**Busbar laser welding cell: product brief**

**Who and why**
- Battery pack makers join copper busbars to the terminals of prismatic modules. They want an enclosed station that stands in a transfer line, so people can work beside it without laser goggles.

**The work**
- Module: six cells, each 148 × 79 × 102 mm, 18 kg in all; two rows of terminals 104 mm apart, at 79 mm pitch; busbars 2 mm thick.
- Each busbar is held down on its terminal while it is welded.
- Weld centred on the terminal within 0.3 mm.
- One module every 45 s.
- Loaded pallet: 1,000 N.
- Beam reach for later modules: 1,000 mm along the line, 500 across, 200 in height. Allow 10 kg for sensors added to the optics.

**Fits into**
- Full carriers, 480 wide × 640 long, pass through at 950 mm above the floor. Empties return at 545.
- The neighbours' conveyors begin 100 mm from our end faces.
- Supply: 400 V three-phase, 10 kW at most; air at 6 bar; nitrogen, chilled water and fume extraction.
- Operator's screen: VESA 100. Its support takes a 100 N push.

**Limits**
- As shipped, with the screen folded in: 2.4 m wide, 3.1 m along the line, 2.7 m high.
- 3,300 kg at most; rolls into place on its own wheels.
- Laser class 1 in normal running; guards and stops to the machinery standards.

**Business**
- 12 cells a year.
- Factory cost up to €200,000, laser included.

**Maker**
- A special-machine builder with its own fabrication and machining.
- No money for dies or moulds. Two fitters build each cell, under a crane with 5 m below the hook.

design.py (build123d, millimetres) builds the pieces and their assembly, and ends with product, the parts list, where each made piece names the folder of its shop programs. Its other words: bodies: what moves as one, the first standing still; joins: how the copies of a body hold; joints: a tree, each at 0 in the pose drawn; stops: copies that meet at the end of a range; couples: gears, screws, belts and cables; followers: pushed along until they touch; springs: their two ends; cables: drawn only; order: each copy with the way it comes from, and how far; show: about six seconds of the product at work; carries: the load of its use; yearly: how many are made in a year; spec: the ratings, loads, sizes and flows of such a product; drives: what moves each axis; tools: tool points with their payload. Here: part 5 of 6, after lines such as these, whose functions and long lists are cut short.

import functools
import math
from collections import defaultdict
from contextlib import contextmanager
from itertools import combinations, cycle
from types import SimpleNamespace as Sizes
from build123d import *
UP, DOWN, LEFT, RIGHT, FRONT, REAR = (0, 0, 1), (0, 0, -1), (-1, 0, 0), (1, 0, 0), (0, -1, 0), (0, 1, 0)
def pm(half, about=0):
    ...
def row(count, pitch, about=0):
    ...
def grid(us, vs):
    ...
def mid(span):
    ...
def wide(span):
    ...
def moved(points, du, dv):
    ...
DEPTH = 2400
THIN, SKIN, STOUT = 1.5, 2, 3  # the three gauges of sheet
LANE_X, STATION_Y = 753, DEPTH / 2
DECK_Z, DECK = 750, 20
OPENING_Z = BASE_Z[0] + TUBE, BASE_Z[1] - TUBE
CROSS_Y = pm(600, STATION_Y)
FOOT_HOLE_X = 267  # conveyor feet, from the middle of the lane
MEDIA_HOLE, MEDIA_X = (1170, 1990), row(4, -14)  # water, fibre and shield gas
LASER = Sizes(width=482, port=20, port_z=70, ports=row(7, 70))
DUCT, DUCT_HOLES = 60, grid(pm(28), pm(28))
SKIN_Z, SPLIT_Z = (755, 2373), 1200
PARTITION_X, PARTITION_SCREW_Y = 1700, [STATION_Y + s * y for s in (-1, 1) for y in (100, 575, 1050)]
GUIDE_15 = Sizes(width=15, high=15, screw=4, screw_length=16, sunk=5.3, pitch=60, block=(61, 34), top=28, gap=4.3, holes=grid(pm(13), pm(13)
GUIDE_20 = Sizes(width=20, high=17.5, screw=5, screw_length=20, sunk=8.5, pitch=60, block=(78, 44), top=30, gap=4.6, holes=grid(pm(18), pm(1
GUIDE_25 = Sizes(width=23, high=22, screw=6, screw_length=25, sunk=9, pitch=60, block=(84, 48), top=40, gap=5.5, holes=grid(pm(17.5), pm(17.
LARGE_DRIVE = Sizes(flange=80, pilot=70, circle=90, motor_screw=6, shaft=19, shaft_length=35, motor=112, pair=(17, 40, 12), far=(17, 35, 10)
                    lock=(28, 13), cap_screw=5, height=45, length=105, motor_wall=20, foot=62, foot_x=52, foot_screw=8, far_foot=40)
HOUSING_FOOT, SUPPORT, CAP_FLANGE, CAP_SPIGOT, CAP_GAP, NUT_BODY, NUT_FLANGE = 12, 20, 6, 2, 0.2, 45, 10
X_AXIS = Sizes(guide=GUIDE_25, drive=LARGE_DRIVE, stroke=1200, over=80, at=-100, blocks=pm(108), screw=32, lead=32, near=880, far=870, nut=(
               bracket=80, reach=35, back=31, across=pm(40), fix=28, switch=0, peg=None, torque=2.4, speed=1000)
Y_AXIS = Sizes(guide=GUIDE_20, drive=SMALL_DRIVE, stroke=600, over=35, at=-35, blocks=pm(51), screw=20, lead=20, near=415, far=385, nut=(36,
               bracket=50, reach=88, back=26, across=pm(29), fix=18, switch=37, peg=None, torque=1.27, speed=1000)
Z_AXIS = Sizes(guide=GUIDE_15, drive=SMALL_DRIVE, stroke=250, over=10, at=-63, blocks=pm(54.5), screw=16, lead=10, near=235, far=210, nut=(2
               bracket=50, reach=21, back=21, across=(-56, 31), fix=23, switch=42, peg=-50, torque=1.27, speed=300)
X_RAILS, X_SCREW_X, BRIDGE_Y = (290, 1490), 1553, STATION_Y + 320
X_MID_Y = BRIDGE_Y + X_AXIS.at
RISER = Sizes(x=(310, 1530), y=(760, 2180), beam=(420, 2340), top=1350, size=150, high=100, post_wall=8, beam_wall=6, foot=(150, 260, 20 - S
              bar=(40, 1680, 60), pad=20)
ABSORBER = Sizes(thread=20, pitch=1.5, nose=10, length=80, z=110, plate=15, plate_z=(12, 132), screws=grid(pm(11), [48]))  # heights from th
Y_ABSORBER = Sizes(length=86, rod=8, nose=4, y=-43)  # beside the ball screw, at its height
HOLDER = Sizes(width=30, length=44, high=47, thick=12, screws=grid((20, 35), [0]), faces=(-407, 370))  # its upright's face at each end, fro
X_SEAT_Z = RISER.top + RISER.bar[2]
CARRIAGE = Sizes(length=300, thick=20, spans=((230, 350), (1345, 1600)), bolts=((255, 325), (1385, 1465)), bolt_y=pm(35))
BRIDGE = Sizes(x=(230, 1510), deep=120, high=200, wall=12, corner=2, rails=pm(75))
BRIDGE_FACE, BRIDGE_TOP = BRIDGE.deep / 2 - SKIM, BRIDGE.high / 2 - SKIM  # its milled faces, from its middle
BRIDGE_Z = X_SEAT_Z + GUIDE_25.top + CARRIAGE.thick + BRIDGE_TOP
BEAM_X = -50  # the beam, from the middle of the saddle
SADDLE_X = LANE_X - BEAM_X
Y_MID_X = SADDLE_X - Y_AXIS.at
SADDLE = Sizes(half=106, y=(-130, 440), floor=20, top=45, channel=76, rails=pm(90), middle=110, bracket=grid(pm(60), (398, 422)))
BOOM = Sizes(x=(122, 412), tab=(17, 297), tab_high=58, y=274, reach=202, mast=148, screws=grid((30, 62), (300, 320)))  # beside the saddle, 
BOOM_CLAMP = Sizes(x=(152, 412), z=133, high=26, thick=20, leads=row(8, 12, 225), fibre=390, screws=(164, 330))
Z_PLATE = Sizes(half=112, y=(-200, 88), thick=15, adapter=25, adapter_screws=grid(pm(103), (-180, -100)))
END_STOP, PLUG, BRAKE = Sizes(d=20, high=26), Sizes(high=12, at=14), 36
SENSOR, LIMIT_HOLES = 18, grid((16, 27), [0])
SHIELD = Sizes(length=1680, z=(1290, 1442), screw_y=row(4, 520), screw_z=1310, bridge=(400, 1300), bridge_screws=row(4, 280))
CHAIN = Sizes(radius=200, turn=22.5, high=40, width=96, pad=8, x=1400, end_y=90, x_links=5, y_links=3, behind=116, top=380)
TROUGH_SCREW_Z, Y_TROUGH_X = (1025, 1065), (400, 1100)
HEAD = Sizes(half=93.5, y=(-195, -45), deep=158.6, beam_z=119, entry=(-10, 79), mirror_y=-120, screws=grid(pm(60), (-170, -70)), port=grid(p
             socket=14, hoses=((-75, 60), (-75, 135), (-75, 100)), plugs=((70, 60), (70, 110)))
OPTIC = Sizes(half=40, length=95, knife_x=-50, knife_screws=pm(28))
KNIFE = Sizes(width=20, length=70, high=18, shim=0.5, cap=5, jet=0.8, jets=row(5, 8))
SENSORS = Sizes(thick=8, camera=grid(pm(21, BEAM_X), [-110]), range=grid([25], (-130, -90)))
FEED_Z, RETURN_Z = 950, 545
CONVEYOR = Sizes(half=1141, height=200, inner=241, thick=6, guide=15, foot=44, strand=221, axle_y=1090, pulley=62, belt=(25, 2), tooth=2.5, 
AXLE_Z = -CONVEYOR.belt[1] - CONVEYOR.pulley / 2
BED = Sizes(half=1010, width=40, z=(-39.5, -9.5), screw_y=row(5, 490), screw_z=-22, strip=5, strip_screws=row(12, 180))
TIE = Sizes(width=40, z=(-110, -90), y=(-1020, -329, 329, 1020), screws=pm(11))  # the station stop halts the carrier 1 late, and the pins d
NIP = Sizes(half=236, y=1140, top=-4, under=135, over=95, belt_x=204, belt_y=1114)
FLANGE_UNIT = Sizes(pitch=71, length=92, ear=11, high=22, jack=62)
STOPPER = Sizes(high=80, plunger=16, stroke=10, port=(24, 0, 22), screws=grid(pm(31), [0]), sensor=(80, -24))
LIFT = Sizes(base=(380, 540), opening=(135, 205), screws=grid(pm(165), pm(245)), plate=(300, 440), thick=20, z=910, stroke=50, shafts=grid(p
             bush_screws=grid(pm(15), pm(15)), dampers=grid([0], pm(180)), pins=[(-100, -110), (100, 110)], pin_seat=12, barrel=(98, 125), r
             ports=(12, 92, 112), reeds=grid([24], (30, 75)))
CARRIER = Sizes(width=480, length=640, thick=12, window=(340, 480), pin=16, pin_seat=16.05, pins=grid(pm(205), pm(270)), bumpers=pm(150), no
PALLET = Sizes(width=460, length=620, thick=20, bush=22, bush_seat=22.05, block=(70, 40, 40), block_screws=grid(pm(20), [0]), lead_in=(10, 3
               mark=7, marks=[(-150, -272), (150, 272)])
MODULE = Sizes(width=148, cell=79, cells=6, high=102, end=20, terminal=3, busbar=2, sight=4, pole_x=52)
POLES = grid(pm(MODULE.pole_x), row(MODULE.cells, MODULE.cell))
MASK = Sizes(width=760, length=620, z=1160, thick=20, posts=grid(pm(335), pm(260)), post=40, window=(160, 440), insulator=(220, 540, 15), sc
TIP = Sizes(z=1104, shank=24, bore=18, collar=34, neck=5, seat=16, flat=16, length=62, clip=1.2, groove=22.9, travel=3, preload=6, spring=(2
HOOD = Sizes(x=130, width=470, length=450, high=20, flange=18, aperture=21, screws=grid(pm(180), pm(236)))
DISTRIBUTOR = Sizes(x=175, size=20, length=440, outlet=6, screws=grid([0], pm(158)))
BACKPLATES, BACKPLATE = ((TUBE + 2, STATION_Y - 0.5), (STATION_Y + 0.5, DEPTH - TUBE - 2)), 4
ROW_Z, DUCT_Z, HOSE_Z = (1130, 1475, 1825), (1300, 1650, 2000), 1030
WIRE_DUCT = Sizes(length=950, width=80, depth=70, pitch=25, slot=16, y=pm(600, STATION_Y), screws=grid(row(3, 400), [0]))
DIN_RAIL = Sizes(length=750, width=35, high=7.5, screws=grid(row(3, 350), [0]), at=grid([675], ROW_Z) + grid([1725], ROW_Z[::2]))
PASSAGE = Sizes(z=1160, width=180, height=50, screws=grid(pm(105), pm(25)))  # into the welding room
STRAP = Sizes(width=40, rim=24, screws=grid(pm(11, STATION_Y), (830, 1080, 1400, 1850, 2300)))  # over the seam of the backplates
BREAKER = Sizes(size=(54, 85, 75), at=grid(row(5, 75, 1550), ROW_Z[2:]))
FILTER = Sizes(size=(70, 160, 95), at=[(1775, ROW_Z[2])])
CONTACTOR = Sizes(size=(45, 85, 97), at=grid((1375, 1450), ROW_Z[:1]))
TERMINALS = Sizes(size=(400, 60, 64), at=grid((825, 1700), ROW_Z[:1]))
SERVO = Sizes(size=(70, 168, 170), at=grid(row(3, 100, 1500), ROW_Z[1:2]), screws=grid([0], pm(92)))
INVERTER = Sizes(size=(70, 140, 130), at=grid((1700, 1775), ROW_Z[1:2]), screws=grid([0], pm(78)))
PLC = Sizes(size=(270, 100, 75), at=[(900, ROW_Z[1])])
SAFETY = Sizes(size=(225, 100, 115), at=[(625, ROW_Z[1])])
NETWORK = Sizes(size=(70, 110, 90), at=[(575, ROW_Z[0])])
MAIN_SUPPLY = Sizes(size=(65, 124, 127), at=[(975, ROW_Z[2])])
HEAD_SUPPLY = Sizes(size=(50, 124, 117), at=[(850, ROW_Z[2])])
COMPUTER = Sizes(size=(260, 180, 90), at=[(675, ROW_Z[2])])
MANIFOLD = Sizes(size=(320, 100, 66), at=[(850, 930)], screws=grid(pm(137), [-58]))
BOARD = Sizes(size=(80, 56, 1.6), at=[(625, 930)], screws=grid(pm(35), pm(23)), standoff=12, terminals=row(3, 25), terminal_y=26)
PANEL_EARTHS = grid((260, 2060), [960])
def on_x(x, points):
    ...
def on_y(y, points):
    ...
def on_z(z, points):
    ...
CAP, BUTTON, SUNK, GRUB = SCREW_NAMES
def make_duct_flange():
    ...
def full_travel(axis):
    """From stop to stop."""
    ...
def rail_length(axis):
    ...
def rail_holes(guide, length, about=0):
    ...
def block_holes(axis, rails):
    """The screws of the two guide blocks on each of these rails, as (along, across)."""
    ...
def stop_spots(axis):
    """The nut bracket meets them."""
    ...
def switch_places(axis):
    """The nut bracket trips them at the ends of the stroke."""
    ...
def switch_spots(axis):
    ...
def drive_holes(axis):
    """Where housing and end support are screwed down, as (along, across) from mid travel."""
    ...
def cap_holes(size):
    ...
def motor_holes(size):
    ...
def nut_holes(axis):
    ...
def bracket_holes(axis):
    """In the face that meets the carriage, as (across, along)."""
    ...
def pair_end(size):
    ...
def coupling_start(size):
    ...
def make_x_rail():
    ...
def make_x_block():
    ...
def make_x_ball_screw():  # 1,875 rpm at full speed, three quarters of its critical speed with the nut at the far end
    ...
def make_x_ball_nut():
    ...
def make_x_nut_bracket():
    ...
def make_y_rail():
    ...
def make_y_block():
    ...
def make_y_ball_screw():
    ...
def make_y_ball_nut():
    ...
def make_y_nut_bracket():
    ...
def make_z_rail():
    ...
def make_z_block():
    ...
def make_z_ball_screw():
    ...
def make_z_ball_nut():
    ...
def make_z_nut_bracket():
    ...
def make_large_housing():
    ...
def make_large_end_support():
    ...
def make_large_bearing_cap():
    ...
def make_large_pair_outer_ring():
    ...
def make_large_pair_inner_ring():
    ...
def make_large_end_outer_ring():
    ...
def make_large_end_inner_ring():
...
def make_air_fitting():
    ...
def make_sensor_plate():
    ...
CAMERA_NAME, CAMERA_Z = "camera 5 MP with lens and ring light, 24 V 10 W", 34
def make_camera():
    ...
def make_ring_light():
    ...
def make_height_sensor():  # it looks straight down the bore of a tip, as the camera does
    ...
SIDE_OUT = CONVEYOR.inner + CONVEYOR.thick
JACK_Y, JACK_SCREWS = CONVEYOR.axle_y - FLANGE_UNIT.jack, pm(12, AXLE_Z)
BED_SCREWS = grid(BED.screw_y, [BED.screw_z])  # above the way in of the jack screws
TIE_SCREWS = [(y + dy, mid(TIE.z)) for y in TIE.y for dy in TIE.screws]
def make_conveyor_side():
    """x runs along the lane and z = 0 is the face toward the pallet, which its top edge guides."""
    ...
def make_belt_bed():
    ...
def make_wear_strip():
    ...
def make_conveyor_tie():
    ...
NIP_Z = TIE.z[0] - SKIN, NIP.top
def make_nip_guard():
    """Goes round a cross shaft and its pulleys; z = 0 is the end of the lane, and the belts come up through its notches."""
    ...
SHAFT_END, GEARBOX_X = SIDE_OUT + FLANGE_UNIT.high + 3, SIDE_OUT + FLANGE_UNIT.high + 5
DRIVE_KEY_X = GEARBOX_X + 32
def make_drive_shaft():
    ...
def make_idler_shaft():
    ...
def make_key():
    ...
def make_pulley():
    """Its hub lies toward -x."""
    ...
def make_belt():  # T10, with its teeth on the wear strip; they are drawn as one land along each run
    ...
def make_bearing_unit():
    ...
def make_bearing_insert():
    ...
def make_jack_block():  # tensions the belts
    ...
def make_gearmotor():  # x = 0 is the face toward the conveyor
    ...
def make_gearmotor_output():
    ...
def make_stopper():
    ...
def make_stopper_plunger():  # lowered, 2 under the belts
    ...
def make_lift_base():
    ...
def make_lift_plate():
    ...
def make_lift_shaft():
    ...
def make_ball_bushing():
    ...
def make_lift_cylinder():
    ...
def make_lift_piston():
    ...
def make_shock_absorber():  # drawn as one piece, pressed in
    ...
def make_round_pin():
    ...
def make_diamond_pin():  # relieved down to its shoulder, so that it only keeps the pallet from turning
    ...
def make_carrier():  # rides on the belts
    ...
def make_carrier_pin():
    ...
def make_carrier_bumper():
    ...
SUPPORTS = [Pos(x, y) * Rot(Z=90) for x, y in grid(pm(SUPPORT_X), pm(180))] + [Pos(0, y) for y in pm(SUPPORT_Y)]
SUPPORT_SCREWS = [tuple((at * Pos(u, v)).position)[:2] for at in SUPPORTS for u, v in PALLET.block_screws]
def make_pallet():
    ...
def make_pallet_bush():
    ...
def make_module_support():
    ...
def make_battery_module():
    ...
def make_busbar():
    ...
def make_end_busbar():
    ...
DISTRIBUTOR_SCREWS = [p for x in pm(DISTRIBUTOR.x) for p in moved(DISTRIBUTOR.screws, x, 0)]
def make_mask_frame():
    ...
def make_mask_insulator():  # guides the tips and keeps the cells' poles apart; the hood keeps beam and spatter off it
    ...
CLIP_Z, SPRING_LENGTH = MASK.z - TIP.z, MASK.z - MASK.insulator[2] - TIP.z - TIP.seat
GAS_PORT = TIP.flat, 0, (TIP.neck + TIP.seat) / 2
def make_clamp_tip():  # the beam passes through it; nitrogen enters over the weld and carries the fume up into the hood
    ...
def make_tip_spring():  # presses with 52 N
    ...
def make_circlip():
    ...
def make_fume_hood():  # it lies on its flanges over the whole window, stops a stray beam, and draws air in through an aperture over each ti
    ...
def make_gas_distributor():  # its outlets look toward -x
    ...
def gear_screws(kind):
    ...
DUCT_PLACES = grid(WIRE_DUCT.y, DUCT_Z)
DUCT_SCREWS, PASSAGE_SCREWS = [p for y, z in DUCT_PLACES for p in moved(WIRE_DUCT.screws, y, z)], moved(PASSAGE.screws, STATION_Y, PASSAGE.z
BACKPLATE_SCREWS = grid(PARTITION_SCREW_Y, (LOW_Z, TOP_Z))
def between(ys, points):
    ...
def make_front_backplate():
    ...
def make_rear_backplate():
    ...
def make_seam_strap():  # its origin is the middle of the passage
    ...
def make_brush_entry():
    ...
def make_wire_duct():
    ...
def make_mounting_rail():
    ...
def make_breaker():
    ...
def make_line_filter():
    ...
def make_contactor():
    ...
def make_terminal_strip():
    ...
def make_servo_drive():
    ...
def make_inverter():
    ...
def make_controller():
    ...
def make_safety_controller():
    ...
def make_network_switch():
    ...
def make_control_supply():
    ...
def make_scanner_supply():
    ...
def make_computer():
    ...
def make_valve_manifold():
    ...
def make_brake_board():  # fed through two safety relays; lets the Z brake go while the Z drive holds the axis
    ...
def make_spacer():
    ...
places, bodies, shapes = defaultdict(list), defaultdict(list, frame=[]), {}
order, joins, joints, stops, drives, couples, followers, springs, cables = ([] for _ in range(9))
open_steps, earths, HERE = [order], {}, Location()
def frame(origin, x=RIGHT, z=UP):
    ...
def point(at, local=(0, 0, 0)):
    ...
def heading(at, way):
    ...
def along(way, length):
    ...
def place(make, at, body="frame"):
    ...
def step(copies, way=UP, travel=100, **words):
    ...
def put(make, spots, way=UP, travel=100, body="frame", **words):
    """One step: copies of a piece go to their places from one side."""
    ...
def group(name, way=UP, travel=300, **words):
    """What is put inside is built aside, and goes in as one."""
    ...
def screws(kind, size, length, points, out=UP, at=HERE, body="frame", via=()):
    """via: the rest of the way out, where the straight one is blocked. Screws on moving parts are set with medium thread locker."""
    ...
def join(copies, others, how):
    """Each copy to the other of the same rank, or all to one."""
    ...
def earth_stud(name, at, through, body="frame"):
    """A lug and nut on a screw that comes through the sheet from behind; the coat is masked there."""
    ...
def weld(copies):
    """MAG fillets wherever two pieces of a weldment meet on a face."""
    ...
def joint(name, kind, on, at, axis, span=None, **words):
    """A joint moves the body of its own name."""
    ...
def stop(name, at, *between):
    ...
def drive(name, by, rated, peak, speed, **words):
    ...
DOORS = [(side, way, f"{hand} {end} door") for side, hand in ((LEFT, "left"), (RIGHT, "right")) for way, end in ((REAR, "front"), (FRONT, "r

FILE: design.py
X_AT = frame((X_SCREW_X, X_MID_Y, RISER.top + RISER.pad), FRONT)
Y_AT = Pos(Y_MID_X, BRIDGE_Y, BRIDGE_Z + BRIDGE_TOP)
SADDLE_AT = frame((SADDLE_X, BRIDGE_Y - BRIDGE_FACE - GUIDE_20.top, BRIDGE_Z), RIGHT, FRONT)
Z_AT = SADDLE_AT * Pos(0, SADDLE.middle, SADDLE.floor) * Rot(Z=90)
Z_PLATE_AT = SADDLE_AT * Pos(0, SADDLE.middle + Z_AXIS.at, SADDLE.top + GUIDE_15.top)
HEAD_AT = Z_PLATE_AT * Pos(Z=Z_PLATE.thick + Z_PLATE.adapter)
COLLIMATOR_AT = HEAD_AT * frame((HEAD.entry[0], HEAD.y[1], HEAD.entry[1]), RIGHT, REAR)
OPTIC_AT = HEAD_AT * frame((BEAM_X, HEAD.y[0], HEAD.beam_z), UP, FRONT)
KNIFE_AT = OPTIC_AT * Pos(OPTIC.knife_x, 0, OPTIC.length)
SENSORS_AT = HEAD_AT * Pos(Z=HEAD.deep + SENSORS.thick)
X_CHAIN_AT = frame((CHAIN.x, BRIDGE_Y + CHAIN.end_y, X_CHAIN_Z), REAR)
Y_CHAIN_AT = Pos(SADDLE_X - CHAIN_PITCH / 2, BRIDGE_Y + CHAIN.behind, Y_CHAIN_Z)
BOOM_AT = Pos(*point(SADDLE_AT, (0, BOOM.y, 0)))
CLAMP_AT = BOOM_AT * Pos(0, -BOOM.reach, BOOM_CLAMP.z)


def fit_guides(guide, make_rail, make_block, length, rails, spots, on, body):
    """Rails are screwed down first; the blocks slide on from the end."""
    put(make_rail, rails, heading(rails[0], UP), 60, on)
    screws(CAP, guide.screw, guide.screw_length, [point(at, (s, 0, guide.high - guide.sunk)) for at in rails for s in rail_holes(guide, length)], heading(rails[0], UP), body=on)
    for s in spots:
        put(make_block, [at * Pos(X=s) for at in rails], heading(rails[0], RIGHT), length / 2 - s + guide.block[0], body)


def motor_face(axis, at):
    return at * frame((axis.near + axis.drive.length, 0, axis.drive.height), REAR, RIGHT)


def stop_to_stop(axis):
    return pm(full_travel(axis) / 2, -axis.at)


def fit_axis(name, axis, on, at, rails, switch_z, roll, guides, own, shared):
    """Guides, stops, limit switches and ball screw drive of one axis; at is mid travel on the face that carries the drive, with x toward the motor."""
    size, spindle, up, toward = axis.drive, f"{name} screw", heading(at, UP), heading(at, RIGHT)
    away, span = heading(at, LEFT), stop_to_stop(axis)
    housing, cap, pair_outer, pair_inner, lock, clutch, case, rotor, feedback, support, far_outer, far_inner = shared
    make_screw_, make_nut_, make_bracket = own
    fit_guides(axis.guide, *guides, rail_length(axis), rails, [axis.at + s for s in axis.blocks], on, name)
    if axis.peg:
        pegs = put(make_end_stop, [at * Pos(s, v) for s, v in stop_spots(axis)], up, 40, on)
        screws(CAP, 6, 25, on_z(END_STOP.high - 12, stop_spots(axis)), UP, at, on)
    put(make_proximity_switch, [at * Pos(s, axis.switch, switch_z) for s in switch_places(axis)], up, 40, on)
    screws(BUTTON, 4, 12, on_z(switch_z + 5, switch_spots(axis)), UP, at, on)
    line = at * frame((axis.near, 0, size.height), REAR, RIGHT)
    nut_at, far_z = line * Pos(Z=axis.at - axis.near) * Rot(Z=roll), -axis.near - axis.far
    with group(f"{name} drive", up, 150):
        put(housing, at * Pos(X=axis.near), body=on)
        step([place(pair_outer, line * Pos(Z=CAP_SPIGOT), on), place(pair_inner, line * Pos(Z=CAP_SPIGOT), spindle)], away, 40)
        put(cap, line, away, 30, on)
        screws(CAP, size.cap_screw, 16, on_z(-CAP_FLANGE, cap_holes(size)), DOWN, line, on)
        screw, nut = step([place(make_screw_, line, spindle), place(make_nut_, nut_at, name)], away, 90)
        put(lock, line * Pos(Z=pair_end(size)), toward, size.length, spindle)
        hub = put(clutch, line * Pos(Z=coupling_start(size)), toward, size.length, spindle)
        face, braked = motor_face(axis, at), name == "Z"
        motor = [place(case, face, on), place(rotor, face, spindle), place(feedback, face * Pos(Z=size.motor + BRAKE * braked), on)]
        step(motor + [place(make_z_brake, face * Pos(Z=size.motor), on) for _ in range(braked)], toward, 50)
        screws(CAP, size.motor_screw, 16, on_z(8, motor_holes(size)), UP, face, on)
        bracket = put(make_bracket, nut_at, away, axis.far + axis.at + 60, name)
        screws(CAP, axis.nut_screw, 20, on_z(axis.bracket / 2 + NUT_FLANGE, nut_holes(axis)), UP, nut_at, name)
        far_at = line * Pos(Z=far_z - size.far[2])
        far = step([place(far_outer, far_at, on), place(far_inner, far_at, spindle)], away, 30)
        put(support, at * Pos(X=-axis.far), away, 30, on)
    screws(CAP, size.foot_screw, 25, on_z(HOUSING_FOOT, drive_holes(axis)), UP, at, on)
    join([far[1]], [screw], "press")  # the journal is k5, drawn at its nominal size
    join([screw, motor[1]], hub, "clamp")
    joint(name, "slide", on, nut_at, UP, span)
    joint(spindle, "hinge", on, line, UP)
    couples.append({"follows": spindle, "drive": name, "ratio": -360 / axis.lead, "between": [screw, nut], "unit": True})
    if axis.peg:
        for end, peg in zip(span, pegs):
            stop(name, end, peg, *bracket)
    thrust = round(axis.torque * 2000 * math.pi / axis.lead * 0.9, -1)
    drive(name, motor[:2], thrust, 3 * thrust, axis.speed, brake=braked)


LARGE_PARTS = (make_large_housing, make_large_bearing_cap, make_large_pair_outer_ring, make_large_pair_inner_ring, make_large_lock_nut, make_large_coupling, make_large_motor, make_large_rotor,
               make_large_encoder, make_large_end_support, make_large_end_outer_ring, make_large_end_inner_ring)
SMALL_PARTS = (make_small_housing, make_small_bearing_cap, make_small_pair_outer_ring, make_small_pair_inner_ring, make_small_lock_nut, make_small_coupling, make_small_motor, make_small_rotor,
               make_small_encoder, make_small_end_support, make_small_end_outer_ring, make_small_end_inner_ring)


def fit_risers():
    for k, x in enumerate(RISER.x):
        with group(("left riser", "right riser")[k], UP, 300):
            parts = put(make_riser_beam, Pos(x, mid(RISER.beam), RISER.top - RISER.high / 2))
            parts += put(make_riser_post, [Pos(x, y, mid(RISER_POST_Z)) for y in RISER.y], DOWN)
            parts += put(make_riser_foot, [Pos(x, y, DECK_Z) for y in RISER.y], DOWN)
            parts += put(make_rail_seat, frame((X_RAILS[k], X_MID_Y, RISER.top), REAR))
            if k:
                parts += put(make_housing_pad, X_AT * Pos(X_AXIS.near + LARGE_DRIVE.length / 2, 0, -RISER.pad))
                parts += put(make_support_pad, X_AT * Pos(-X_AXIS.far - SUPPORT / 2, 0, -RISER.pad))
            weld(parts)
    for x, out in zip(RISER.x, (RIGHT, LEFT)):
        screws(CAP, 12, 35, on_z(RISER_POST_Z[0], [p for y in RISER.y for p in moved(RISER.bolts, x, y)]), via=[along(out, -600)])
        dowels = put(make_riser_dowel, [Pos(x, y, RISER_POST_Z[0] - 35) * Pos(*RISER.dowel) for y in RISER.y], path=[along(UP, 70), along(out, -600)])
        join(dowels, ["Centre deck-1"], "glue")  # retaining compound
        at = frame((x + out[0] * RISER.size / 2, X_MID_Y, mid(SHIELD.z)), (0, out[0], 0), out)
        put(make_x_shield, at, out, 30)
        screws(BUTTON, 5, 10, on_z(SKIN, grid(SHIELD.screw_y, [SHIELD.screw_z - mid(SHIELD.z)])), UP, at)
    put(make_x_trough, frame((CHAIN.x, mid(RISER.y), X_CHAIN_Z - STOUT), REAR), LEFT, 60)
    screws(BUTTON, 6, 12, on_x(RISER.x[1] - RISER.size / 2 - STOUT, grid(RISER.y, TROUGH_SCREW_Z)), LEFT)


def fit_absorbers(end):
    """At one end of both rail seats; the carriages meet them."""
    absorbers = []
    for x, hand in zip(X_RAILS, ("left", "right")):
        at = frame((x, X_MID_Y + end[1] * RISER.bar[1] / 2, RISER.top), (-end[1], 0, 0), end)
        with group(f"{hand} {'front' if end == FRONT else 'rear'} absorber", UP, 150):
            put(make_absorber_plate, at)
            absorbers += put(make_x_absorber, at * frame((0, ABSORBER.z, 0), RIGHT, DOWN), heading(at, DOWN), 100)
            put(make_absorber_nut, at * Pos(0, ABSORBER.z, ABSORBER.plate), end, 80)
        screws(CAP, 8, 30, on_z(ABSORBER.plate, ABSORBER.screws), UP, at)
    return absorbers


def fit_y_absorbers():
    """On the bridge, at both ends of the Y screw; the nut bracket meets them."""
    for limit, face, nose, turn in zip(stop_to_stop(Y_AXIS), HOLDER.faces, pm((full_travel(Y_AXIS) + Y_AXIS.bracket) / 2), (180, 0)):
        at = Y_AT * Pos(face, Y_ABSORBER.y) * Rot(Z=turn)
        inward, seat = heading(at, LEFT), at * frame((0, 0, Y_AXIS.drive.height), REAR, LEFT)
        put(make_absorber_holder, at, UP, 60, "X")
        screws(CAP, 8, 25, on_z(HOLDER.thick, HOLDER.screws), UP, at, "X")
        absorber = put(make_y_absorber, seat * Pos(Z=abs(face - nose)), inward, 100, "X")
        put(make_absorber_nut, seat, inward, 60, "X")
        stop("Y", limit, *absorber, "Y nut bracket-1")


def fit_chain(make, at, on, body):
    step([place(make, at, on), place(make_chain_end, at * Pos(Z=CHAIN.high / 2 + 2 * CHAIN.radius), body)], UP, 500)
    screws(BUTTON, 6, 10, on_z(-STOUT, CHAIN_SCREWS), DOWN, at, on)


def fit_gantry():
    fit_risers()
    rails = [frame((x, X_MID_Y, X_SEAT_Z), FRONT) for x in X_RAILS]
    fit_axis("X", X_AXIS, "frame", X_AT, rails, -RISER.pad, 0, (make_x_rail, make_x_block), (make_x_ball_screw, make_x_ball_nut, make_x_nut_bracket), LARGE_PARTS)
    for limit, end in zip(stop_to_stop(X_AXIS), (REAR, FRONT)):
        stop("X", limit, fit_absorbers(end)[1], "Driven carriage-1")
    fit_chain(make_x_drag_chain, X_CHAIN_AT, "frame", "X")
    under = Pos(0, BRIDGE_Y, X_SEAT_Z + GUIDE_25.top)
    with group("bridge", UP, 200):
        beam = put(make_bridge, Pos(mid(BRIDGE.x), BRIDGE_Y, BRIDGE_Z), body="X")
        for k, make in enumerate((make_idle_carriage, make_driven_carriage)):
            _, bolts, dowels = carriage_holes(k)
            put(make, under * Pos(X=mid(CARRIAGE.spans[k])), DOWN, 50, "X")
            join(put(make_bridge_dowel, [under * Pos(x, y, 5) for x, y in dowels], DOWN, 40, "X"), beam, "glue")  # retaining compound
            screws(CAP, 8, 20, on_z(9, bolts), DOWN, under, "X")
        put(make_y_shield, under * Pos(mid(SHIELD.bridge), mid(Y_SHIELD_Y), CARRIAGE.thick - SKIN), DOWN, 30, "X")
        screws(BUTTON, 5, 10, on_z(CARRIAGE.thick - SKIN, Y_SHIELD_SCREWS), DOWN, under, "X")
    screws(CAP, 6, 20, on_z(CARRIAGE.thick - 7, carriage_holes(0)[0] + carriage_holes(1)[0]), UP, under, "X")
    screws(CAP, 6, 25, on_z(CARRIAGE.thick - 7, X_NUT_SCREWS), UP, under, "X")
    screws(CAP, 6, 20, on_z(CARRIAGE.thick - 7, X_CHAIN_SCREWS), UP, under, "X")
    put(make_y_trough, Pos(mid(Y_TROUGH_X), BRIDGE_Y + CHAIN.behind, Y_CHAIN_Z - STOUT), REAR, 60, "X")
    screws(BUTTON, 6, 12, on_y(BRIDGE.deep / 2 + STOUT, Y_TROUGH_SCREWS), REAR, Pos(0, BRIDGE_Y, BRIDGE_Z), "X")

    rails = [SADDLE_AT * Pos(-Y_AXIS.at, v, -GUIDE_20.top) for v in BRIDGE.rails]
    fit_axis("Y", Y_AXIS, "X", Y_AT, rails, 0, 90, (make_y_rail, make_y_block), (make_y_ball_screw, make_y_ball_nut, make_y_nut_bracket), SMALL_PARTS)
    fit_y_absorbers()
    put(make_saddle, SADDLE_AT, FRONT, 100, "Y")
    screws(CAP, 5, 16, on_z(SADDLE.floor - 9, block_holes(Y_AXIS, BRIDGE.rails)), UP, SADDLE_AT, "Y")
    screws(CAP, 6, 25, on_z(SADDLE.floor - 7, Y_NUT_SCREWS), UP, SADDLE_AT, "Y")
    fit_chain(make_y_drag_chain, Y_CHAIN_AT, "X", "Y")
    put(make_chain_bracket, Pos(*point(SADDLE_AT, (0, CHAIN.top, 0))), UP, 100, "Y")
    screws(CAP, 6, 16, on_z(-STOUT, SADDLE.bracket), DOWN, SADDLE_AT, "Y")
    screws(BUTTON, 6, 10, on_z(CHAIN_HEIGHT + STOUT, CHAIN_SCREWS), UP, Y_CHAIN_AT, "Y")
    with group("cable boom", RIGHT, 200):
        put(make_cable_boom, BOOM_AT, body="Y")
        put(make_lead_clamp, CLAMP_AT, UP, 50, "Y")
        screws(BUTTON, 5, 12, on_y(-STOUT, grid(BOOM_CLAMP.screws, [0])), FRONT, CLAMP_AT, "Y")
    screws(CAP, 6, 16, on_z(-STOUT, BOOM.screws), DOWN, SADDLE_AT, "Y")

    rails = [Z_AT * Pos(0, -x, SADDLE.top - SADDLE.floor) for x in SADDLE.rails]
    fit_axis("Z", Z_AXIS, "Y", Z_AT, rails, 0, 0, (make_z_rail, make_z_block), (make_z_ball_screw, make_z_ball_nut, make_z_nut_bracket), SMALL_PARTS)
    put(make_z_shield, SADDLE_AT * frame((0, SADDLE.y[0], mid(Z_SHIELD_Z)), RIGHT, FRONT), DOWN, 30, "Y")
    screws(BUTTON, 5, 10, on_y(SADDLE.y[0] - SKIN, Z_SHIELD_SCREWS), FRONT, SADDLE_AT, "Y")
    put(make_z_plate, Z_PLATE_AT, FRONT, 100, "Z")
    screws(CAP, 4, 12, on_z(Z_PLATE.thick - 7, Z_BLOCK_SCREWS), UP, Z_PLATE_AT, "Z")
    screws(CAP, 6, 20, on_z(Z_PLATE.thick - 7, bracket_holes(Z_AXIS)), UP, Z_PLATE_AT, "Z")
    fit_optics()


def fit_optics():
    adapter = HEAD_AT * Pos(Z=-Z_PLATE.adapter)
    with group("optics", FRONT, 200):
        unit = [place(make_scan_head, HEAD_AT, "Z")]
        for name, at in zip(("first mirror", "second mirror"), GALVOS):
            unit += [place(make_galvanometer, HEAD_AT * at, "Z"), place(make_scan_mirror, HEAD_AT * at, name)]
            joint(name, "hinge", "Z", HEAD_AT * at, UP, pm(1.43))
            drive(name, unit[-2:], 0.05, 0.2, 1200)
        step(unit)
        put(make_head_adapter, adapter, REAR, 50, "Z")
        screws(CAP, 6, 30, on_z(7, HEAD.screws), DOWN, adapter, "Z")
        put(make_collimator, COLLIMATOR_AT, UP, 50, "Z")
        step([place(make, OPTIC_AT, "Z") for make in (make_focusing_optic, make_focusing_lens, make_glass_drawer, make_cover_glass)], DOWN, 50)
        for at in (COLLIMATOR_AT, OPTIC_AT):
            screws(CAP, 5, 16, on_z(10, HEAD.port), UP, at, "Z")
        for make, z in ((make_air_knife_body, 0), (make_air_knife_shim, KNIFE.high), (make_air_knife_cap, KNIFE.high + KNIFE.shim)):
            put(make, KNIFE_AT * Pos(Z=z), DOWN, 30, "Z")
        screws(CAP, 4, 30, on_z(KNIFE.high + KNIFE.shim + KNIFE.cap, KNIFE_HOLES), UP, KNIFE_AT, "Z")
        put(make_air_fitting, KNIFE_AT * frame(KNIFE_INLET, REAR, LEFT), REAR, 10, "Z")
        put(make_sensor_plate, HEAD_AT * Pos(Z=HEAD.deep), FRONT, 30, "Z")
        screws(CAP, 5, 16, on_z(0, HEAD.face), UP, SENSORS_AT, "Z")
        camera = SENSORS_AT * Pos(BEAM_X, SENSORS.camera[0][1], 0)
        step([place(make_camera, camera, "Z"), place(make_ring_light, camera * frame((0, -122, CAMERA_Z), RIGHT, FRONT), "Z")], FRONT, 60)
        screws(CAP, 4, 12, on_z(5, SENSORS.camera), UP, SENSORS_AT, "Z")
        put(make_height_sensor, SENSORS_AT * Pos(SENSORS.range[0][0], mid([y for _, y in SENSORS.range]), 0), FRONT, 40, "Z")
        screws(CAP, 4, 30, on_z(25, SENSORS.range), UP, SENSORS_AT, "Z")
    screws(CAP, 6, 30, on_z(Z_PLATE.adapter - 7, Z_PLATE.adapter_screws), UP, adapter, "Z")


FEED_AT, RETURN_AT = Pos(LANE_X, STATION_Y, FEED_Z), Pos(LANE_X, STATION_Y, RETURN_Z) * Rot(Z=180)
STATION = Pos(LANE_X, STATION_Y, 0)
# Ahead of each stop, and where the return lane's queue is full
PALLET_SENSORS = {name: [at * Pos(0, y, TIE.z[1]) * Pos(*STOPPER.sensor) * Rot(Z=90) for y in ties] for name, at, ties in (("feed conveyor", FEED_AT, TIE.y[1:3]), ("return conveyor", RETURN_AT, TIE.y[1::2]))}


def fit_stopper(name, at, raised):
    parts = step([place(make_stopper, at), place(make_stopper_plunger, at * Pos(Z=STOPPER.stroke * raised), name)], UP, 100)
    screws(CAP, 6, 20, on_z(8, STOPPER.screws), UP, at)
    span = -STOPPER.stroke * raised, STOPPER.stroke * (not raised)
    joint(name, "slide", "frame", at, UP, span)
    for end in span:
        stop(name, end, *parts)
    drive(name, parts, 180, 190, 100)


def fit_cross_shaft(make, axle, body, way):
    with group(f"{body} shaft", way, 400):
        shaft = put(make, axle, body=body)
        put(make_key, [axle * Pos(X=x) for x in pm(CONVEYOR.strand)], UP, 30, body)
        pulleys = [put(make_pulley, end * Pos(X=CONVEYOR.strand), heading(end, RIGHT), 180, body)[0] for end in (axle, axle * Rot(Z=180))]
        screws(GRUB, 6, 10, on_z(-CONVEYOR.shaft / 2 - 10, grid(pm(CONVEYOR.strand - 21), [0])), DOWN, axle, body)
    joint(body, "hinge", "frame", axle, LEFT)
    return shaft, pulleys[0]

def fit_conveyor(name, at, stoppers, **way):
    hands, idler, across = [at, at * Rot(Z=180)], f"{name} idler", heading(at, LEFT)
    outside = [hand * frame((SIDE_OUT, 0, 0), REAR, RIGHT) for hand in hands]
    with group(name, **way):
        put(make_conveyor_side, outside[0] * Pos(Z=-CONVEYOR.thick))
        put(make_conveyor_tie, [at * Pos(Y=y) for y in TIE.y], across)
        drive_shaft, drive_pulley = fit_cross_shaft(make_drive_shaft, at * Pos(0, CONVEYOR.axle_y, AXLE_Z), name, across)
        idler_shaft, idler_pulley = fit_cross_shaft(make_idler_shaft, at * Pos(0, -CONVEYOR.axle_y, AXLE_Z), idler, across)
        put(make_conveyor_side, outside[1] * Pos(Z=-CONVEYOR.thick), across)
        for hand, side, s in zip(hands, outside, (1, -1)):
            screws(CAP, 6, 16, on_z(0, TIE_SCREWS), UP, side)
            put(make_belt_bed, hand * Pos(X=CONVEYOR.strand))
            screws(CAP, 6, 16, on_z(0, BED_SCREWS), UP, side)
            put(make_wear_strip, hand * Pos(CONVEYOR.strand, 0, BED.z[1]), UP, 50)
            screws(SUNK, 4, 12, on_z(BED.z[1] + BED.strip, grid([CONVEYOR.strand], BED.strip_screws)), UP, hand)
            for body, shaft, y in ((name, drive_shaft, CONVEYOR.axle_y), (idler, idler_shaft, -CONVEYOR.axle_y)):
                unit = side * Pos(s * y, AXLE_Z, 0)
                _, insert = step([place(make_bearing_unit, unit), place(make_bearing_insert, unit, body)], heading(unit, UP), 110)
                screws(CAP, 6, 20, on_z(FLANGE_UNIT.ear, grid(pm(FLANGE_UNIT.pitch / 2), [0])), UP, unit)
                join([insert], shaft, "press")  # a slip fit that the insert's own set screws lock
        belts = put(make_belt, [hand * Pos(CONVEYOR.strand, 0, AXLE_Z) for hand in hands], in_place="threaded")
        for side, s in zip(outside, (-1, 1)):
            jack = side * Pos(s * JACK_Y, AXLE_Z, 0) * Rot(Z=90 - 90 * s)
            put(make_jack_block, jack, heading(jack, UP), 30)
            screws(CAP, 5, 20, on_z(12, grid([0], [z - AXLE_Z for z in JACK_SCREWS])), UP, jack)
            screws(CAP, 6, 30, [(FLANGE_UNIT.jack - FLANGE_UNIT.length / 2 - 30, 0, 6)], LEFT, jack)
        axle = at * Pos(0, CONVEYOR.axle_y, AXLE_Z)
        put(make_key, axle * Pos(X=DRIVE_KEY_X), UP, 30, name)
        motor = step([place(make_gearmotor, axle * Pos(X=GEARBOX_X)), place(make_gearmotor_output, axle * Pos(X=GEARBOX_X), name)], heading(at, RIGHT), 100)
        screws(CAP, 6, 40, [(GEARBOX_X + 7, 0, -CONVEYOR.torque_arm)], RIGHT, axle)
        for hand in hands:
            put(make_nip_guard, hand * frame((0, NIP.y, mid(NIP_Z)), RIGHT, FRONT), heading(hand, REAR), 150)
            screws(BUTTON, 6, 8, on_z(NIP_Z[0], moved(STOPPER.screws, 0, TIE.y[3])), DOWN, hand)
        for label, y, raised in stoppers:
            fit_stopper(label, Pos(*point(at, (0, y, TIE.z[1]))), raised)
        put(make_pallet_sensor, PALLET_SENSORS[name])
        screws(BUTTON, 4, 12, [point(sensor, p) for sensor in PALLET_SENSORS[name] for p in on_z(5, LIMIT_HOLES)])
    screws(CAP, 8, 16, on_z(CONVEYOR.thick - CONVEYOR.height, grid(pm(FOOT_HOLE_X), pm(wide(CROSS_Y) / 2))), UP, at)
    couples.append({"follows": idler, "drive": name, "between": [idler_pulley, drive_pulley], "belt": belts[0]})
    drive(name, motor, 20, 40, 360)


def fit_return_conveyor():
    fit_conveyor("return conveyor", RETURN_AT, [("return stop", TIE.y[3], True)], path=[[0, 0, 5], [0, -2400, 0]])


def tip_place(x, y):
    """Its gas port looks away from the middle of the lane."""
    return STATION * Pos(x, y, TIP.z) * Rot(Z=180 * (x < 0))


def fit_station():
    fit_conveyor("feed conveyor", FEED_AT, [("entry stop", TIE.y[1], False), ("station stop", TIE.y[2], False)])
    base, top = STATION * Pos(Z=DECK_Z + LIFT.thick), STATION * Pos(Z=LIFT.z)
    put(make_lift_base, STATION * Pos(Z=DECK_Z), UP, 250)
    screws(CAP, 10, 35, on_z(0, LIFT.screws), UP, base)
    put(make_ball_bushing, [base * Pos(x, y) for x, y in LIFT.shafts], UP, 200)
    screws(CAP, 5, 16, [p for x, y in LIFT.shafts for p in on_z(8, moved(LIFT.bush_screws, x, y))], UP, base)
    ram = step([place(make_lift_cylinder, base), place(make_lift_piston, base, "lift")], UP, 200)
    screws(CAP, 10, 130, on_z(LIFT.barrel[1] - 11, LIFT.ram_screws), UP, base)
    put(make_shock_absorber, [base * Pos(x, y) for x, y in LIFT.dampers], UP, 200)
    put(make_lift_shaft, [top * Pos(x, y) for x, y in LIFT.shafts], UP, 260, "lift")
    plate = put(make_lift_plate, top, UP, 100, "lift")
    screws(SUNK, 10, 35, on_z(LIFT.thick, LIFT.shafts + [(0, 0)]), UP, top, "lift")
    across = math.degrees(math.atan2(*LIFT.pins[1][::-1])) + 90
    for make, (x, y) in zip((make_round_pin, make_diamond_pin), LIFT.pins):
        join(put(make, top * Pos(x, y, LIFT.thick) * Rot(Z=across), UP, 40, "lift"), plate, "press")
    joint("lift", "slide", "frame", base, UP, (0, LIFT.stroke))
    for end in (0, LIFT.stroke):
        stop("lift", end, *ram)
    drive("lift", ram, 3000, 3000, 100)

    carrier_at, pallet_at = STATION * Pos(Z=FEED_Z), STATION * Pos(Z=FEED_Z + CARRIER.thick)
    with group("carrier"):
        carrier = put(make_carrier, carrier_at, body="carrier")
        join(put(make_carrier_pin, [carrier_at * Pos(x, y) for x, y in CARRIER.pins], UP, 60, "carrier"), carrier, "glue")  # retaining compound
        for out in (FRONT, REAR):
            put(make_carrier_bumper, [carrier_at * frame((x, out[1] * CARRIER.length / 2, CARRIER.thick / 2), RIGHT, out) for x in CARRIER.bumpers], out, 20, "carrier")
    deck_ = pallet_at * Pos(Z=PALLET.thick)
    with group("pallet"):
        pallet = put(make_pallet, pallet_at, body="pallet")
        join(put(make_pallet_bush, [pallet_at * Pos(x, y) for x, y in LIFT.pins], UP, 30, "pallet"), pallet, "glue")  # retaining compound
        put(make_module_support, [deck_ * at for at in SUPPORTS], UP, 50, "pallet")
        screws(CAP, 8, 40, on_z(PALLET.block[2] - 15, SUPPORT_SCREWS), UP, deck_, "pallet")
    module = put(make_battery_module, deck_, UP, 120, "pallet")
    join(module, pallet, "rests")
    poles, ys = deck_ * Pos(Z=MODULE.high + MODULE.terminal), row(MODULE.cells, MODULE.cell)
    links = put(make_busbar, [poles * Pos(MODULE.pole_x * (k % 2 * 2 - 1), mid(ys[k:k + 2])) for k in range(MODULE.cells - 1)], UP, 20, "pallet")
    links += put(make_end_busbar, [poles * Pos(MODULE.pole_x, y) for y in (ys[0], ys[-1])], UP, 20, "pallet")
    join(links, module, "rests")
    rise = LIFT.z + LIFT.thick + LIFT.stroke - FEED_Z - CARRIER.thick
    joint("carrier", "slide", "frame", carrier_at, REAR, pm(CARRIER.travel), comes_out=True, lifts_off=True)
    joint("pallet", "slide", "carrier", pallet_at, UP, (0, rise), lifts_off=True)
    followers.append({"joint": "pallet", "between": pallet + plate, "toward": -1})

    mask = STATION * Pos(Z=MASK.z)
    with group("mask", UP, 200):
        put(make_mask_frame, mask)
        insulator = put(make_mask_insulator, mask * Pos(Z=-MASK.insulator[2]), DOWN, 30)
        screws(CAP, 6, 30, on_z(-MASK.insulator[2], MASK.screws), DOWN, mask)
        for k, (x, y) in enumerate(POLES):
            name, at = f"tip {k + 1}", tip_place(x, y)
            spring = put(make_tip_spring, at * Pos(Z=TIP.seat), DOWN, 40)
            tip = put(make_clamp_tip, at, DOWN, 70, name)
            clip = put(make_circlip, at * Pos(Z=CLIP_Z), UP, 30, name)
            join(clip, tip, "snap")
            put(make_air_fitting, at * frame(GAS_PORT, REAR, RIGHT), heading(at, RIGHT), 10, name)
            joint(name, "slide", "frame", at, UP, (0, TIP.travel))
            stop(name, 0, *clip, *insulator)
            springs.append({"copy": spring[0], "from": [name, point(at, (0, 0, TIP.seat))], "to": ["frame", point(at, (0, 0, TIP.seat + SPRING_LENGTH))]})
            under = min(links, key=lambda c: math.dist(point(shapes[c][1]), point(at)))
            followers.append({"joint": name, "between": [*tip, under], "toward": -1})
        put(make_gas_distributor, [mask * Rot(Z=turn) * Pos(X=DISTRIBUTOR.x) for turn in (0, 180)], DOWN, 30)
        screws(CAP, 5, 30, on_z(-DISTRIBUTOR.size, DISTRIBUTOR_SCREWS), DOWN, mask)
        put(make_duct_flange, mask * Pos(X=MASK.duct_x) * Rot(X=180), DOWN, 30)
        screws(BUTTON, 5, 12, on_z(-2, moved(DUCT_HOLES, MASK.duct_x, 0)), DOWN, mask)
        put(make_fume_hood, mask * Pos(HOOD.x, 0, MASK.thick + HOOD.high) * Rot(X=180), UP, 50)
        screws(BUTTON, 5, 10, on_z(MASK.thick + THIN, moved(HOOD.screws, HOOD.x, 0)), UP, mask)
    screws(SUNK, 12, 40, on_z(MASK.thick, MASK.posts), UP, mask)


PANEL_X = PARTITION_X + BACKPLATE
CLIPPED_GEAR = ((make_breaker, BREAKER), (make_line_filter, FILTER), (make_contactor, CONTACTOR), (make_terminal_strip, TERMINALS), (make_controller, PLC),
                (make_safety_controller, SAFETY), (make_network_switch, NETWORK), (make_control_supply, MAIN_SUPPLY), (make_scanner_supply, HEAD_SUPPLY), (make_computer, COMPUTER))
SCREWED_GEAR = (make_servo_drive, SERVO), (make_inverter, INVERTER), (make_valve_manifold, MANIFOLD)


def on_panel(y, z, out=0):
    return frame((PANEL_X + out, y, z), REAR, RIGHT)


def fit_backplate(make_plate, ys):
    mount = lambda make, points, out=0: put(make, [on_panel(y, z, out) for y, z in between(ys, points)], RIGHT, 200)
    fasten = lambda size, length, points, out, via=(): screws(BUTTON, size, length, on_x(PANEL_X + out, between(ys, points)), RIGHT, via=via)
    with group(make_plate.piece.lower(), path=[along(RIGHT, 8), along(UP, 1700)]):
        put(make_plate, on_panel(mid(ys), mid(SKIN_Z), -BACKPLATE))
        mount(make_wire_duct, DUCT_PLACES)
        fasten(4, 6, DUCT_SCREWS, 2)
        rails = dict(zip((z for _, z in between(ys, DIN_RAIL.at)), mount(make_mounting_rail, DIN_RAIL.at)))
        fasten(4, 6, gear_screws(DIN_RAIL), 1)
        for make, kind in CLIPPED_GEAR:
            if between(ys, kind.at):
                join(mount(make, kind.at), [rails[kind.at[0][1]]], "snap")
        for make, kind in SCREWED_GEAR:
            if between(ys, kind.at):
                mount(make, kind.at)
                fasten(4, 8, gear_screws(kind), 3)
        if between(ys, BOARD.at):
            mount(make_spacer, gear_screws(BOARD))
            mount(make_brake_board, BOARD.at, BOARD.standoff)
            fasten(3, 6, gear_screws(BOARD), BOARD.standoff + BOARD.size[2])
        earth_stud(("backplate", ys), on_panel(*between(ys, PANEL_EARTHS)[0]), BACKPLATE)
    fasten(5, 10, BACKPLATE_SCREWS, 0, [along(RIGHT, 190), along(UP, 1700)])


def fit_controls():
    for make, ys in zip((make_front_backplate, make_rear_backplate), BACKPLATES):
        fit_backplate(make, ys)
    put(make_seam_strap, on_panel(STATION_Y, PASSAGE.z), path=[along(RIGHT, 20), along(UP, 1700)])
    screws(BUTTON, 4, 6, on_x(PANEL_X + SKIN, STRAP.screws), RIGHT, via=[along(RIGHT, 20), along(UP, 1700)])
    put(make_brush_entry, frame((PARTITION_X, STATION_Y, PASSAGE.z), FRONT, LEFT), path=[along(LEFT, 70), along(UP, 1300)])
    screws(BUTTON, 4, 12, on_x(PARTITION_X - 8, PASSAGE_SCREWS), LEFT, via=[along(LEFT, 45), along(UP, 1300)])


# ---------------------------------------------------------------- cables and hoses

POWER, MOTOR, FEEDBACK, CONTROL, DATA = "#26282b rubber", "#e2711d rubber", "#2f8f46 rubber", "#7d8186 rubber", "#5b3f8f rubber"
EARTH, AIR, GAS, WATER, FIBRE = "#b5c230 rubber", "#2f7fd1 rubber", "#2fb3a6 rubber", "#d8dde2 rubber", "#e8c412 rubber"
WIRE_DEPTHS, DUCT_LANES, TRUNK_LANES = row(4, 12, 40), row(3, 11), row(15, 9, STATION_Y)
ROOM_X, OVERHEAD_Z, FLOOR_Z, CELLAR_Z, INSIDE_Y = 1650, 2290, 835, 250, (95, DEPTH - 95)
CHAIN_SLOTS, CHAIN_REAR_Y, SADDLE_SIDE_X, ARCH_Z = grid(row(9, 8.7), pm(6)), 1755, 1010, 2130
FIBRE_BEND, FIBRE_ARCH_Z = 100, 2190
LOCK_RUN = Sizes(x=80, y=(135, DEPTH - 135))  # the leads of the room's guard locks follow the walls, clear of the fibre's arch
laid, taken = [], defaultdict(set)


def corner(at, body="frame", bend=None):
    return at if isinstance(at, Sizes) else Sizes(at=Vector(*at), body=body, bend=bend)


def riding(body, *points, bend=None):
    return [corner(p, body, bend) for p in points]


def cable(d, finish, *corners):
    """Straight runs between corners, each rounded to four diameters unless it has a bend of its own."""
    corners, through = [corner(c) for c in corners], []

    def note(body, at, way):
        if not through or math.dist(through[-1][1], tuple(at)) > 1:
            through.append([body, [round(v, 1) for v in at], [round(v, 3) for v in way.normalized()]])

    note(corners[0].body, corners[0].at, corners[1].at - corners[0].at)
    for before, here, after in zip(corners, corners[1:], corners[2:]):
        come, go, bend = (here.at - before.at).normalized(), (after.at - here.at).normalized(), here.bend or 4 * d
        half = math.radians(come.get_angle(go)) / 2
        note(here.body, here.at - come * bend * math.tan(half), come)
        if bend > 60 and half > 0.3:
            note(here.body, here.at + (go - come).normalized() * bend * (1 / math.cos(half) - 1), come + go)
        note(here.body, here.at + go * bend * math.tan(half), go)
    note(corners[-1].body, corners[-1].at, corners[-1].at - corners[-2].at)
    cables.append({"d": d, "finish": finish, "through": through})


def terminal(kind, side, pitches=0, copy=0):
    """A terminal on the top or bottom of a piece of gear, with the height of the duct that it faces."""
    y, z = kind.at[copy]
    levels = [level for level in (HOSE_Z, *DUCT_Z) if (level - z) * side[2] > 0]
    reach = BOARD.terminal_y if kind is BOARD else kind.size[1] / 2
    return Sizes(y=y + pitches * WIRE_DUCT.pitch, z=z + side[2] * reach, level=min(levels, key=lambda level: abs(level - z)), depths=[BOARD.standoff + 6] if kind is BOARD else WIRE_DEPTHS)


def next_lane(*ends):
    """The next free way through the ducts: its depth, its height in a duct and its place in the trunk."""
    k, choice = len(laid), min((end.depths for end in ends), key=len)
    free = [v for v in choice[k % 4:] + choice[:k % 4] if not any(v in taken[end.y, end.z] for end in ends)]
    for end in ends:
        taken[end.y, end.z].add(free[0])
    laid.append(Sizes(x=PANEL_X + free[0], z=DUCT_LANES[k % 3], y=TRUNK_LANES[4 * k % len(TRUNK_LANES)], side=row(5, 9)[k % 5]))
    return laid[-1]


def into_duct(end, lane, y):
    return on_x(lane.x, [(end.y, end.z), (end.y, end.level + lane.z), (y, end.level + lane.z)])


def wire(d, finish, start, end):
    """From one piece of gear to another."""
    lane = next_lane(start, end)
    out, back = into_duct(start, lane, lane.y), into_duct(end, lane, lane.y)[::-1]
    cable(d, finish, *(out[:2] + back[1:] if start.level == end.level else out + back))


def in_bay(start, y):
    return into_duct(start, next_lane(start), y)


def to_base(start, z):
    lane = next_lane(start)
    return [*into_duct(start, lane, lane.y), (lane.x, lane.y, z)]


def to_room(start, y, z):
    """Through the brush entry, and along the back of the partition to (y, z)."""
    lane = next_lane(start)
    x, level = ROOM_X + lane.side, PASSAGE.z + lane.z
    way = [*into_duct(start, lane, lane.y), (lane.x, lane.y, level), (x, lane.y, level)]
    return way + [(x, lane.y, z + lane.z)] * (abs(y - lane.y) > 200 and z != PASSAGE.z) + [(x, y, z + lane.z)]


def go(way, *moves):
    """Carries a way on by moves, each a dict of the coordinates that change."""
    way = list(way)
    for move in moves:
        last = corner(way[-1])
        way.append(corner([move.get(axis, v) for axis, v in zip("xyz", last.at)], move.get("body", last.body), move.get("bend")))
    return way


def to(at, body=None):
    return dict(zip("xyz", at), **({"body": body} if body else {}))


def in_chain(at, links, slot, on, body):
    """The two corners of a drag chain's loop."""
    (u, v), low = slot, CHAIN.high / 2
    back = (0.5 - links) * CHAIN_PITCH - CHAIN.radius + v
    return [corner(point(at, (back, u, z)), carrier, CHAIN.radius - v) for z, carrier in ((low + v, on), (low + 2 * CHAIN.radius - v, body))]


def to_bridge(way, slot):
    """Down into the X chain, and out of its moving end."""
    x, y, z = point(X_CHAIN_AT, (CHAIN_PITCH + 90, slot[0], CHAIN.high / 2 + slot[1]))
    return go(go(way, dict(x=x), dict(y=y, z=z)) + in_chain(X_CHAIN_AT, CHAIN.x_links, slot, "frame", "X"), dict(y=CHAIN_REAR_Y))


def to_saddle(way, slot, x=None):
    _, y, z = point(Y_CHAIN_AT, (0, slot[0], CHAIN.high / 2 + slot[1]))
    return go(go(to_bridge(way, slot), dict(z=z), dict(y=y)) + in_chain(Y_CHAIN_AT, CHAIN.y_links, slot, "X", "Y"), dict(x=x or SADDLE_SIDE_X + slot[0]))


def to_head(way, slot, hole, end):
    """Through a hole of the boom's clamp, and in a free arch, which takes up the Z stroke, down to the head."""
    x, y, _ = point(CLAMP_AT, (hole, BOOM_CLAMP.thick / 2, 0))
    return go(to_saddle(way, slot, x), dict(y=y), dict(z=ARCH_Z + 4 * slot[1]), dict(x=end[0], y=end[1]), to(end, "Z"))


def motor_plugs(axis, at):
    """Power, encoder and brake."""
    size, braked = axis.drive, axis is Z_AXIS
    return [point(motor_face(axis, at), (0, size.flange / 2 + PLUG.high, size.motor + z)) for z in (-PLUG.at, BRAKE * braked + PLUG.at, PLUG.at)]


def limit_leads(axis, at, z):
    return [point(at, (s, axis.switch + SENSOR / 2, z + 16)) for s in switch_places(axis)]


def wire_panel():
    signals, power = (functools.partial(terminal, TERMINALS, UP, copy=k) for k in (0, 1))
    for k in range(len(BREAKER.at)):
        wire(7, POWER, power(k - 6), terminal(BREAKER, UP, copy=k))
    chain = [(BREAKER, 1), (FILTER, 0), (CONTACTOR, 0), (CONTACTOR, 1)]
    for (source, m), (load, n) in zip(chain, chain[1:]):
        wire(8, POWER, terminal(source, DOWN, copy=m), terminal(load, UP, copy=n))
    wire(8, POWER, terminal(CONTACTOR, DOWN, copy=1), power(1))
    amplifiers = [(kind, k) for kind in (SERVO, INVERTER) for k in range(len(kind.at))]
    for n, (kind, k) in enumerate(amplifiers):
        wire(7, POWER, power(2 + n), terminal(kind, UP, -1, k))
        wire(4, CONTROL, terminal(SAFETY, UP, n % 2 + 1), terminal(kind, UP, 1, k))
    for (source, m), (load, n) in zip([(PLC, 0), *amplifiers], amplifiers):
        wire(5, DATA, terminal(source, UP, 0, m), terminal(load, UP, -1, n))
    wire(7, POWER, terminal(BREAKER, DOWN, copy=2), terminal(MAIN_SUPPLY, DOWN))
    wire(7, POWER, terminal(BREAKER, DOWN, copy=3), terminal(HEAD_SUPPLY, DOWN))
    wire(7, CONTROL, terminal(MAIN_SUPPLY, UP), signals(7))
    for k, load in enumerate((terminal(PLC, UP, -5), terminal(SAFETY, UP, -2), terminal(NETWORK, UP, -1), terminal(COMPUTER, UP, -4))):
        wire(5, CONTROL, signals(6 - k), load)
    for load in (terminal(PLC, UP, -4), terminal(SAFETY, UP, -2), terminal(COMPUTER, DOWN, 4)):
        wire(5, DATA, terminal(NETWORK, UP, 1), load)
    for k in (0, 1):
        wire(4, CONTROL, terminal(SAFETY, UP), terminal(CONTACTOR, DOWN, copy=k))  # coil
        wire(4, CONTROL, terminal(SAFETY, UP, 3), terminal(CONTACTOR, DOWN, copy=k))  # mirror contact
    wire(4, CONTROL, terminal(SAFETY, DOWN, 2), terminal(BOARD, UP, -1))
    wire(4, CONTROL, terminal(SERVO, DOWN, -1, 2), terminal(BOARD, UP))
    wire(5, CONTROL, terminal(SAFETY, DOWN, 2), terminal(MANIFOLD, UP, -6))
    wire(7, CONTROL, terminal(PLC, DOWN, -5), terminal(MANIFOLD, UP, -6))


def wire_earths():
    tail = lambda name, beyond=0: point(earths[name], (-20 - beyond, 0, 3.5))
    for k, ys in enumerate(BACKPLATES):
        x, y, z = tail(("backplate", ys))
        cable(5, EARTH, *go(in_bay(terminal(TERMINALS, DOWN, 4, k), y - 50), dict(x=x, z=z), dict(y=y)))
    for name, start in (("frame", terminal(TERMINALS, DOWN, 6)), ("deck", terminal(TERMINALS, DOWN, -5, 1))):
        x, y, z = tail(name)
        cable(5, EARTH, *go(in_bay(start, y), dict(z=z + 2), dict(x=x, z=z)))
    x, y, z = tail("base")
    cable(5, EARTH, *go(to_base(terminal(TERMINALS, DOWN, -4, 1), z), dict(y=y - 80), dict(x=x), dict(y=y)))
    x, y, z = tail("service plate")
    cable(5, EARTH, *go(to_base(terminal(TERMINALS, DOWN, -6, 1), z - 60), dict(y=y - 150), dict(x=x), dict(y=y), dict(z=z)))
    for side in (FRONT, REAR):
        apron = tail(("apron", side))
        cable(4, EARTH, *go([tail(("rail", side))], dict(x=apron[0]), to(tail(("apron", side), 38)), to(apron)))
    for side, way, name in DOORS:
        post, door = ("post", side, way), ("door", side, way)
        cable(4, EARTH, tail(post), corner(tail(post, 150), bend=12), corner(tail(door, 150), name, 12), corner(tail(door), name))


def wire_gantry():
    slots, inputs = iter(CHAIN_SLOTS), (terminal(PLC, DOWN, k) for k in range(-4, 2))
    entry = lambda start: to_room(start, MEDIA_HOLE[1], PASSAGE.z)
    for k, (d, finish) in enumerate(((8, MOTOR), (6, FEEDBACK))):
        x, y, z = motor_plugs(X_AXIS, X_AT)[k]
        cable(d, finish, *go(to_room(terminal(SERVO, DOWN, k), y, z + 70), dict(x=x), dict(z=z)))
        x, y, z = motor_plugs(Y_AXIS, Y_AT)[k]
        cable(d, finish, *go(to_bridge(entry(terminal(SERVO, DOWN, k, 1)), next(slots)), dict(z=z + 50), dict(x=x, y=y), dict(z=z)))
    starts = terminal(SERVO, DOWN, 0, 2), terminal(SERVO, DOWN, 1, 2), terminal(BOARD, UP, 1)
    for start, d, finish, (x, y, z) in zip(starts, (8, 6, 5), (MOTOR, FEEDBACK, CONTROL), motor_plugs(Z_AXIS, Z_AT)):
        cable(d, finish, *go(to_saddle(entry(start), next(slots)), dict(y=y - 42), dict(z=z), dict(x=x), dict(y=y)))
    for k, leads in enumerate(zip(limit_leads(X_AXIS, X_AT, -RISER.pad), limit_leads(Y_AXIS, Y_AT, 0), limit_leads(Z_AXIS, Z_AT, 0))):
        x, y, z = leads[0]
        cable(4, CONTROL, *go(to_room(next(inputs), y, z), dict(x=x, z=z)))
        x, y, z = leads[1]
        cable(4, CONTROL, *go(to_bridge(entry(next(inputs)), next(slots)), dict(z=z), dict(y=y + 17), dict(x=x), dict(y=y)))
        x, y, z = leads[2]
        cable(4, CONTROL, *go(to_saddle(entry(next(inputs)), next(slots)), dict(y=BRIDGE_Y - 6 * k), dict(z=BRIDGE_Z + SADDLE.y[1] + 30), dict(x=x - 17), dict(y=y - 6 * k), dict(z=z), dict(x=x)))
    sockets = [point(HEAD_AT, (x, HEAD.y[1] + HEAD.socket, z)) for x, z in HEAD.plugs + HEAD.hoses]
    camera, height = point(SENSORS_AT, (BEAM_X, SENSORS.camera[0][1] + 25, 25)), point(SENSORS_AT, (SENSORS.range[0][0], mid([y for _, y in SENSORS.range]) + 35, 12))
    clamped = iter(BOOM_CLAMP.leads)
    for start, d, finish, socket in ((terminal(HEAD_SUPPLY, UP), 7, CONTROL, sockets[0]), (terminal(COMPUTER, DOWN, 3), 7, DATA, sockets[1]), (terminal(COMPUTER, DOWN, 2), 6, DATA, camera),
                                     (terminal(COMPUTER, DOWN, 1), 5, DATA, height), (terminal(MANIFOLD, UP, -5), 6, AIR, sockets[4])):
        cable(d, finish, *to_head(entry(start), next(slots), next(clamped), socket))
    x, y, z = point(KNIFE_AT * Pos(*KNIFE_INLET), (-6, 0, 0))
    cable(6, AIR, *go(to_head(entry(terminal(MANIFOLD, UP, -4)), next(slots), next(clamped), (SADDLE_X + HEAD.half + 8, y + 45, z)), dict(x=x), dict(y=y)))
    for k in (0, 1):
        cable(8, WATER, *to_head(through_deck(k, PASSAGE.z), next(slots), next(clamped), sockets[2 + k]))
    lay_fibre(next(slots))


def through_deck(k, z, bend=None):
    return go([laser_port(k)], dict(x=MEDIA_HOLE[0] + MEDIA_X[k], bend=bend), dict(y=MEDIA_HOLE[1], bend=bend), dict(z=z, bend=bend))


def lay_fibre(slot):
    """It bends to a radius of 100 where it lies still, and of 200 where it flexes."""
    still, flexing, (x, y, z) = FIBRE_BEND, 2 * FIBRE_BEND, point(COLLIMATOR_AT, (0, 0, 260))
    entry, turn = (point(at, (CHAIN_PITCH + 130, slot[0], CHAIN.high / 2 + slot[1])) for at in (X_CHAIN_AT, Y_CHAIN_AT))
    way = go(through_deck(2, entry[2] + 50, still), dict(x=entry[0], bend=still), dict(to(entry), bend=still)) + in_chain(X_CHAIN_AT, CHAIN.x_links, slot, "frame", "X")
    way = go(way, dict(y=CHAIN_REAR_Y, bend=still), dict(z=turn[2] + 130, bend=still), dict(to(turn), bend=still)) + in_chain(Y_CHAIN_AT, CHAIN.y_links, slot, "X", "Y")
    foot, _, floor = point(BOOM_AT, (BOOM_CLAMP.fibre, 0, 0))
    arch = dict(z=FIBRE_ARCH_Z, bend=flexing), dict(x=x, bend=flexing)
    cable(8, FIBRE, *go(way, dict(x=foot, bend=still), dict(y=y, z=floor, bend=still), *arch, to((x, y, z), "Z")))
    del cables[-1]["through"][-3:-1]  # from its top to the collimator the arch is free; it rises by 100 at most, and stays under the roof beam


def laser_port(k):
    return LANE_X + LASER.width / 2 + LASER.port, STATION_Y + LASER.ports[k], OPENING_Z[0] + LASER.port_z


def lay_gas(source):
    """Nitrogen to both distributors in turn, and from them to each tip."""
    z, half = MASK.z - DISTRIBUTOR.size / 2, DISTRIBUTOR.length / 2
    left, right = pm(DISTRIBUTOR.x, LANE_X)
    cable(8, GAS, *go([source], dict(y=MEDIA_HOLE[1]), dict(x=MEDIA_HOLE[0] + MEDIA_X[3]), dict(z=z), dict(x=right), dict(y=STATION_Y + half)))
    cable(8, GAS, *go([(right, STATION_Y - half, z)], dict(y=STATION_Y - MASK.length / 2), dict(x=left), dict(y=STATION_Y - half)))
    outlet, high = DISTRIBUTOR.x - DISTRIBUTOR.size / 2 - DISTRIBUTOR.outlet - MODULE.pole_x, z - TIP.z
    for k, pole in enumerate(POLES):
        at = tip_place(*pole)
        cable(6, GAS, *(point(at, (x, 0, high)) for x in (outlet, outlet - 15)), *riding(f"tip {k + 1}", *(point(at, (TIP.flat + x, 0, GAS_PORT[2])) for x in (32, 6))))
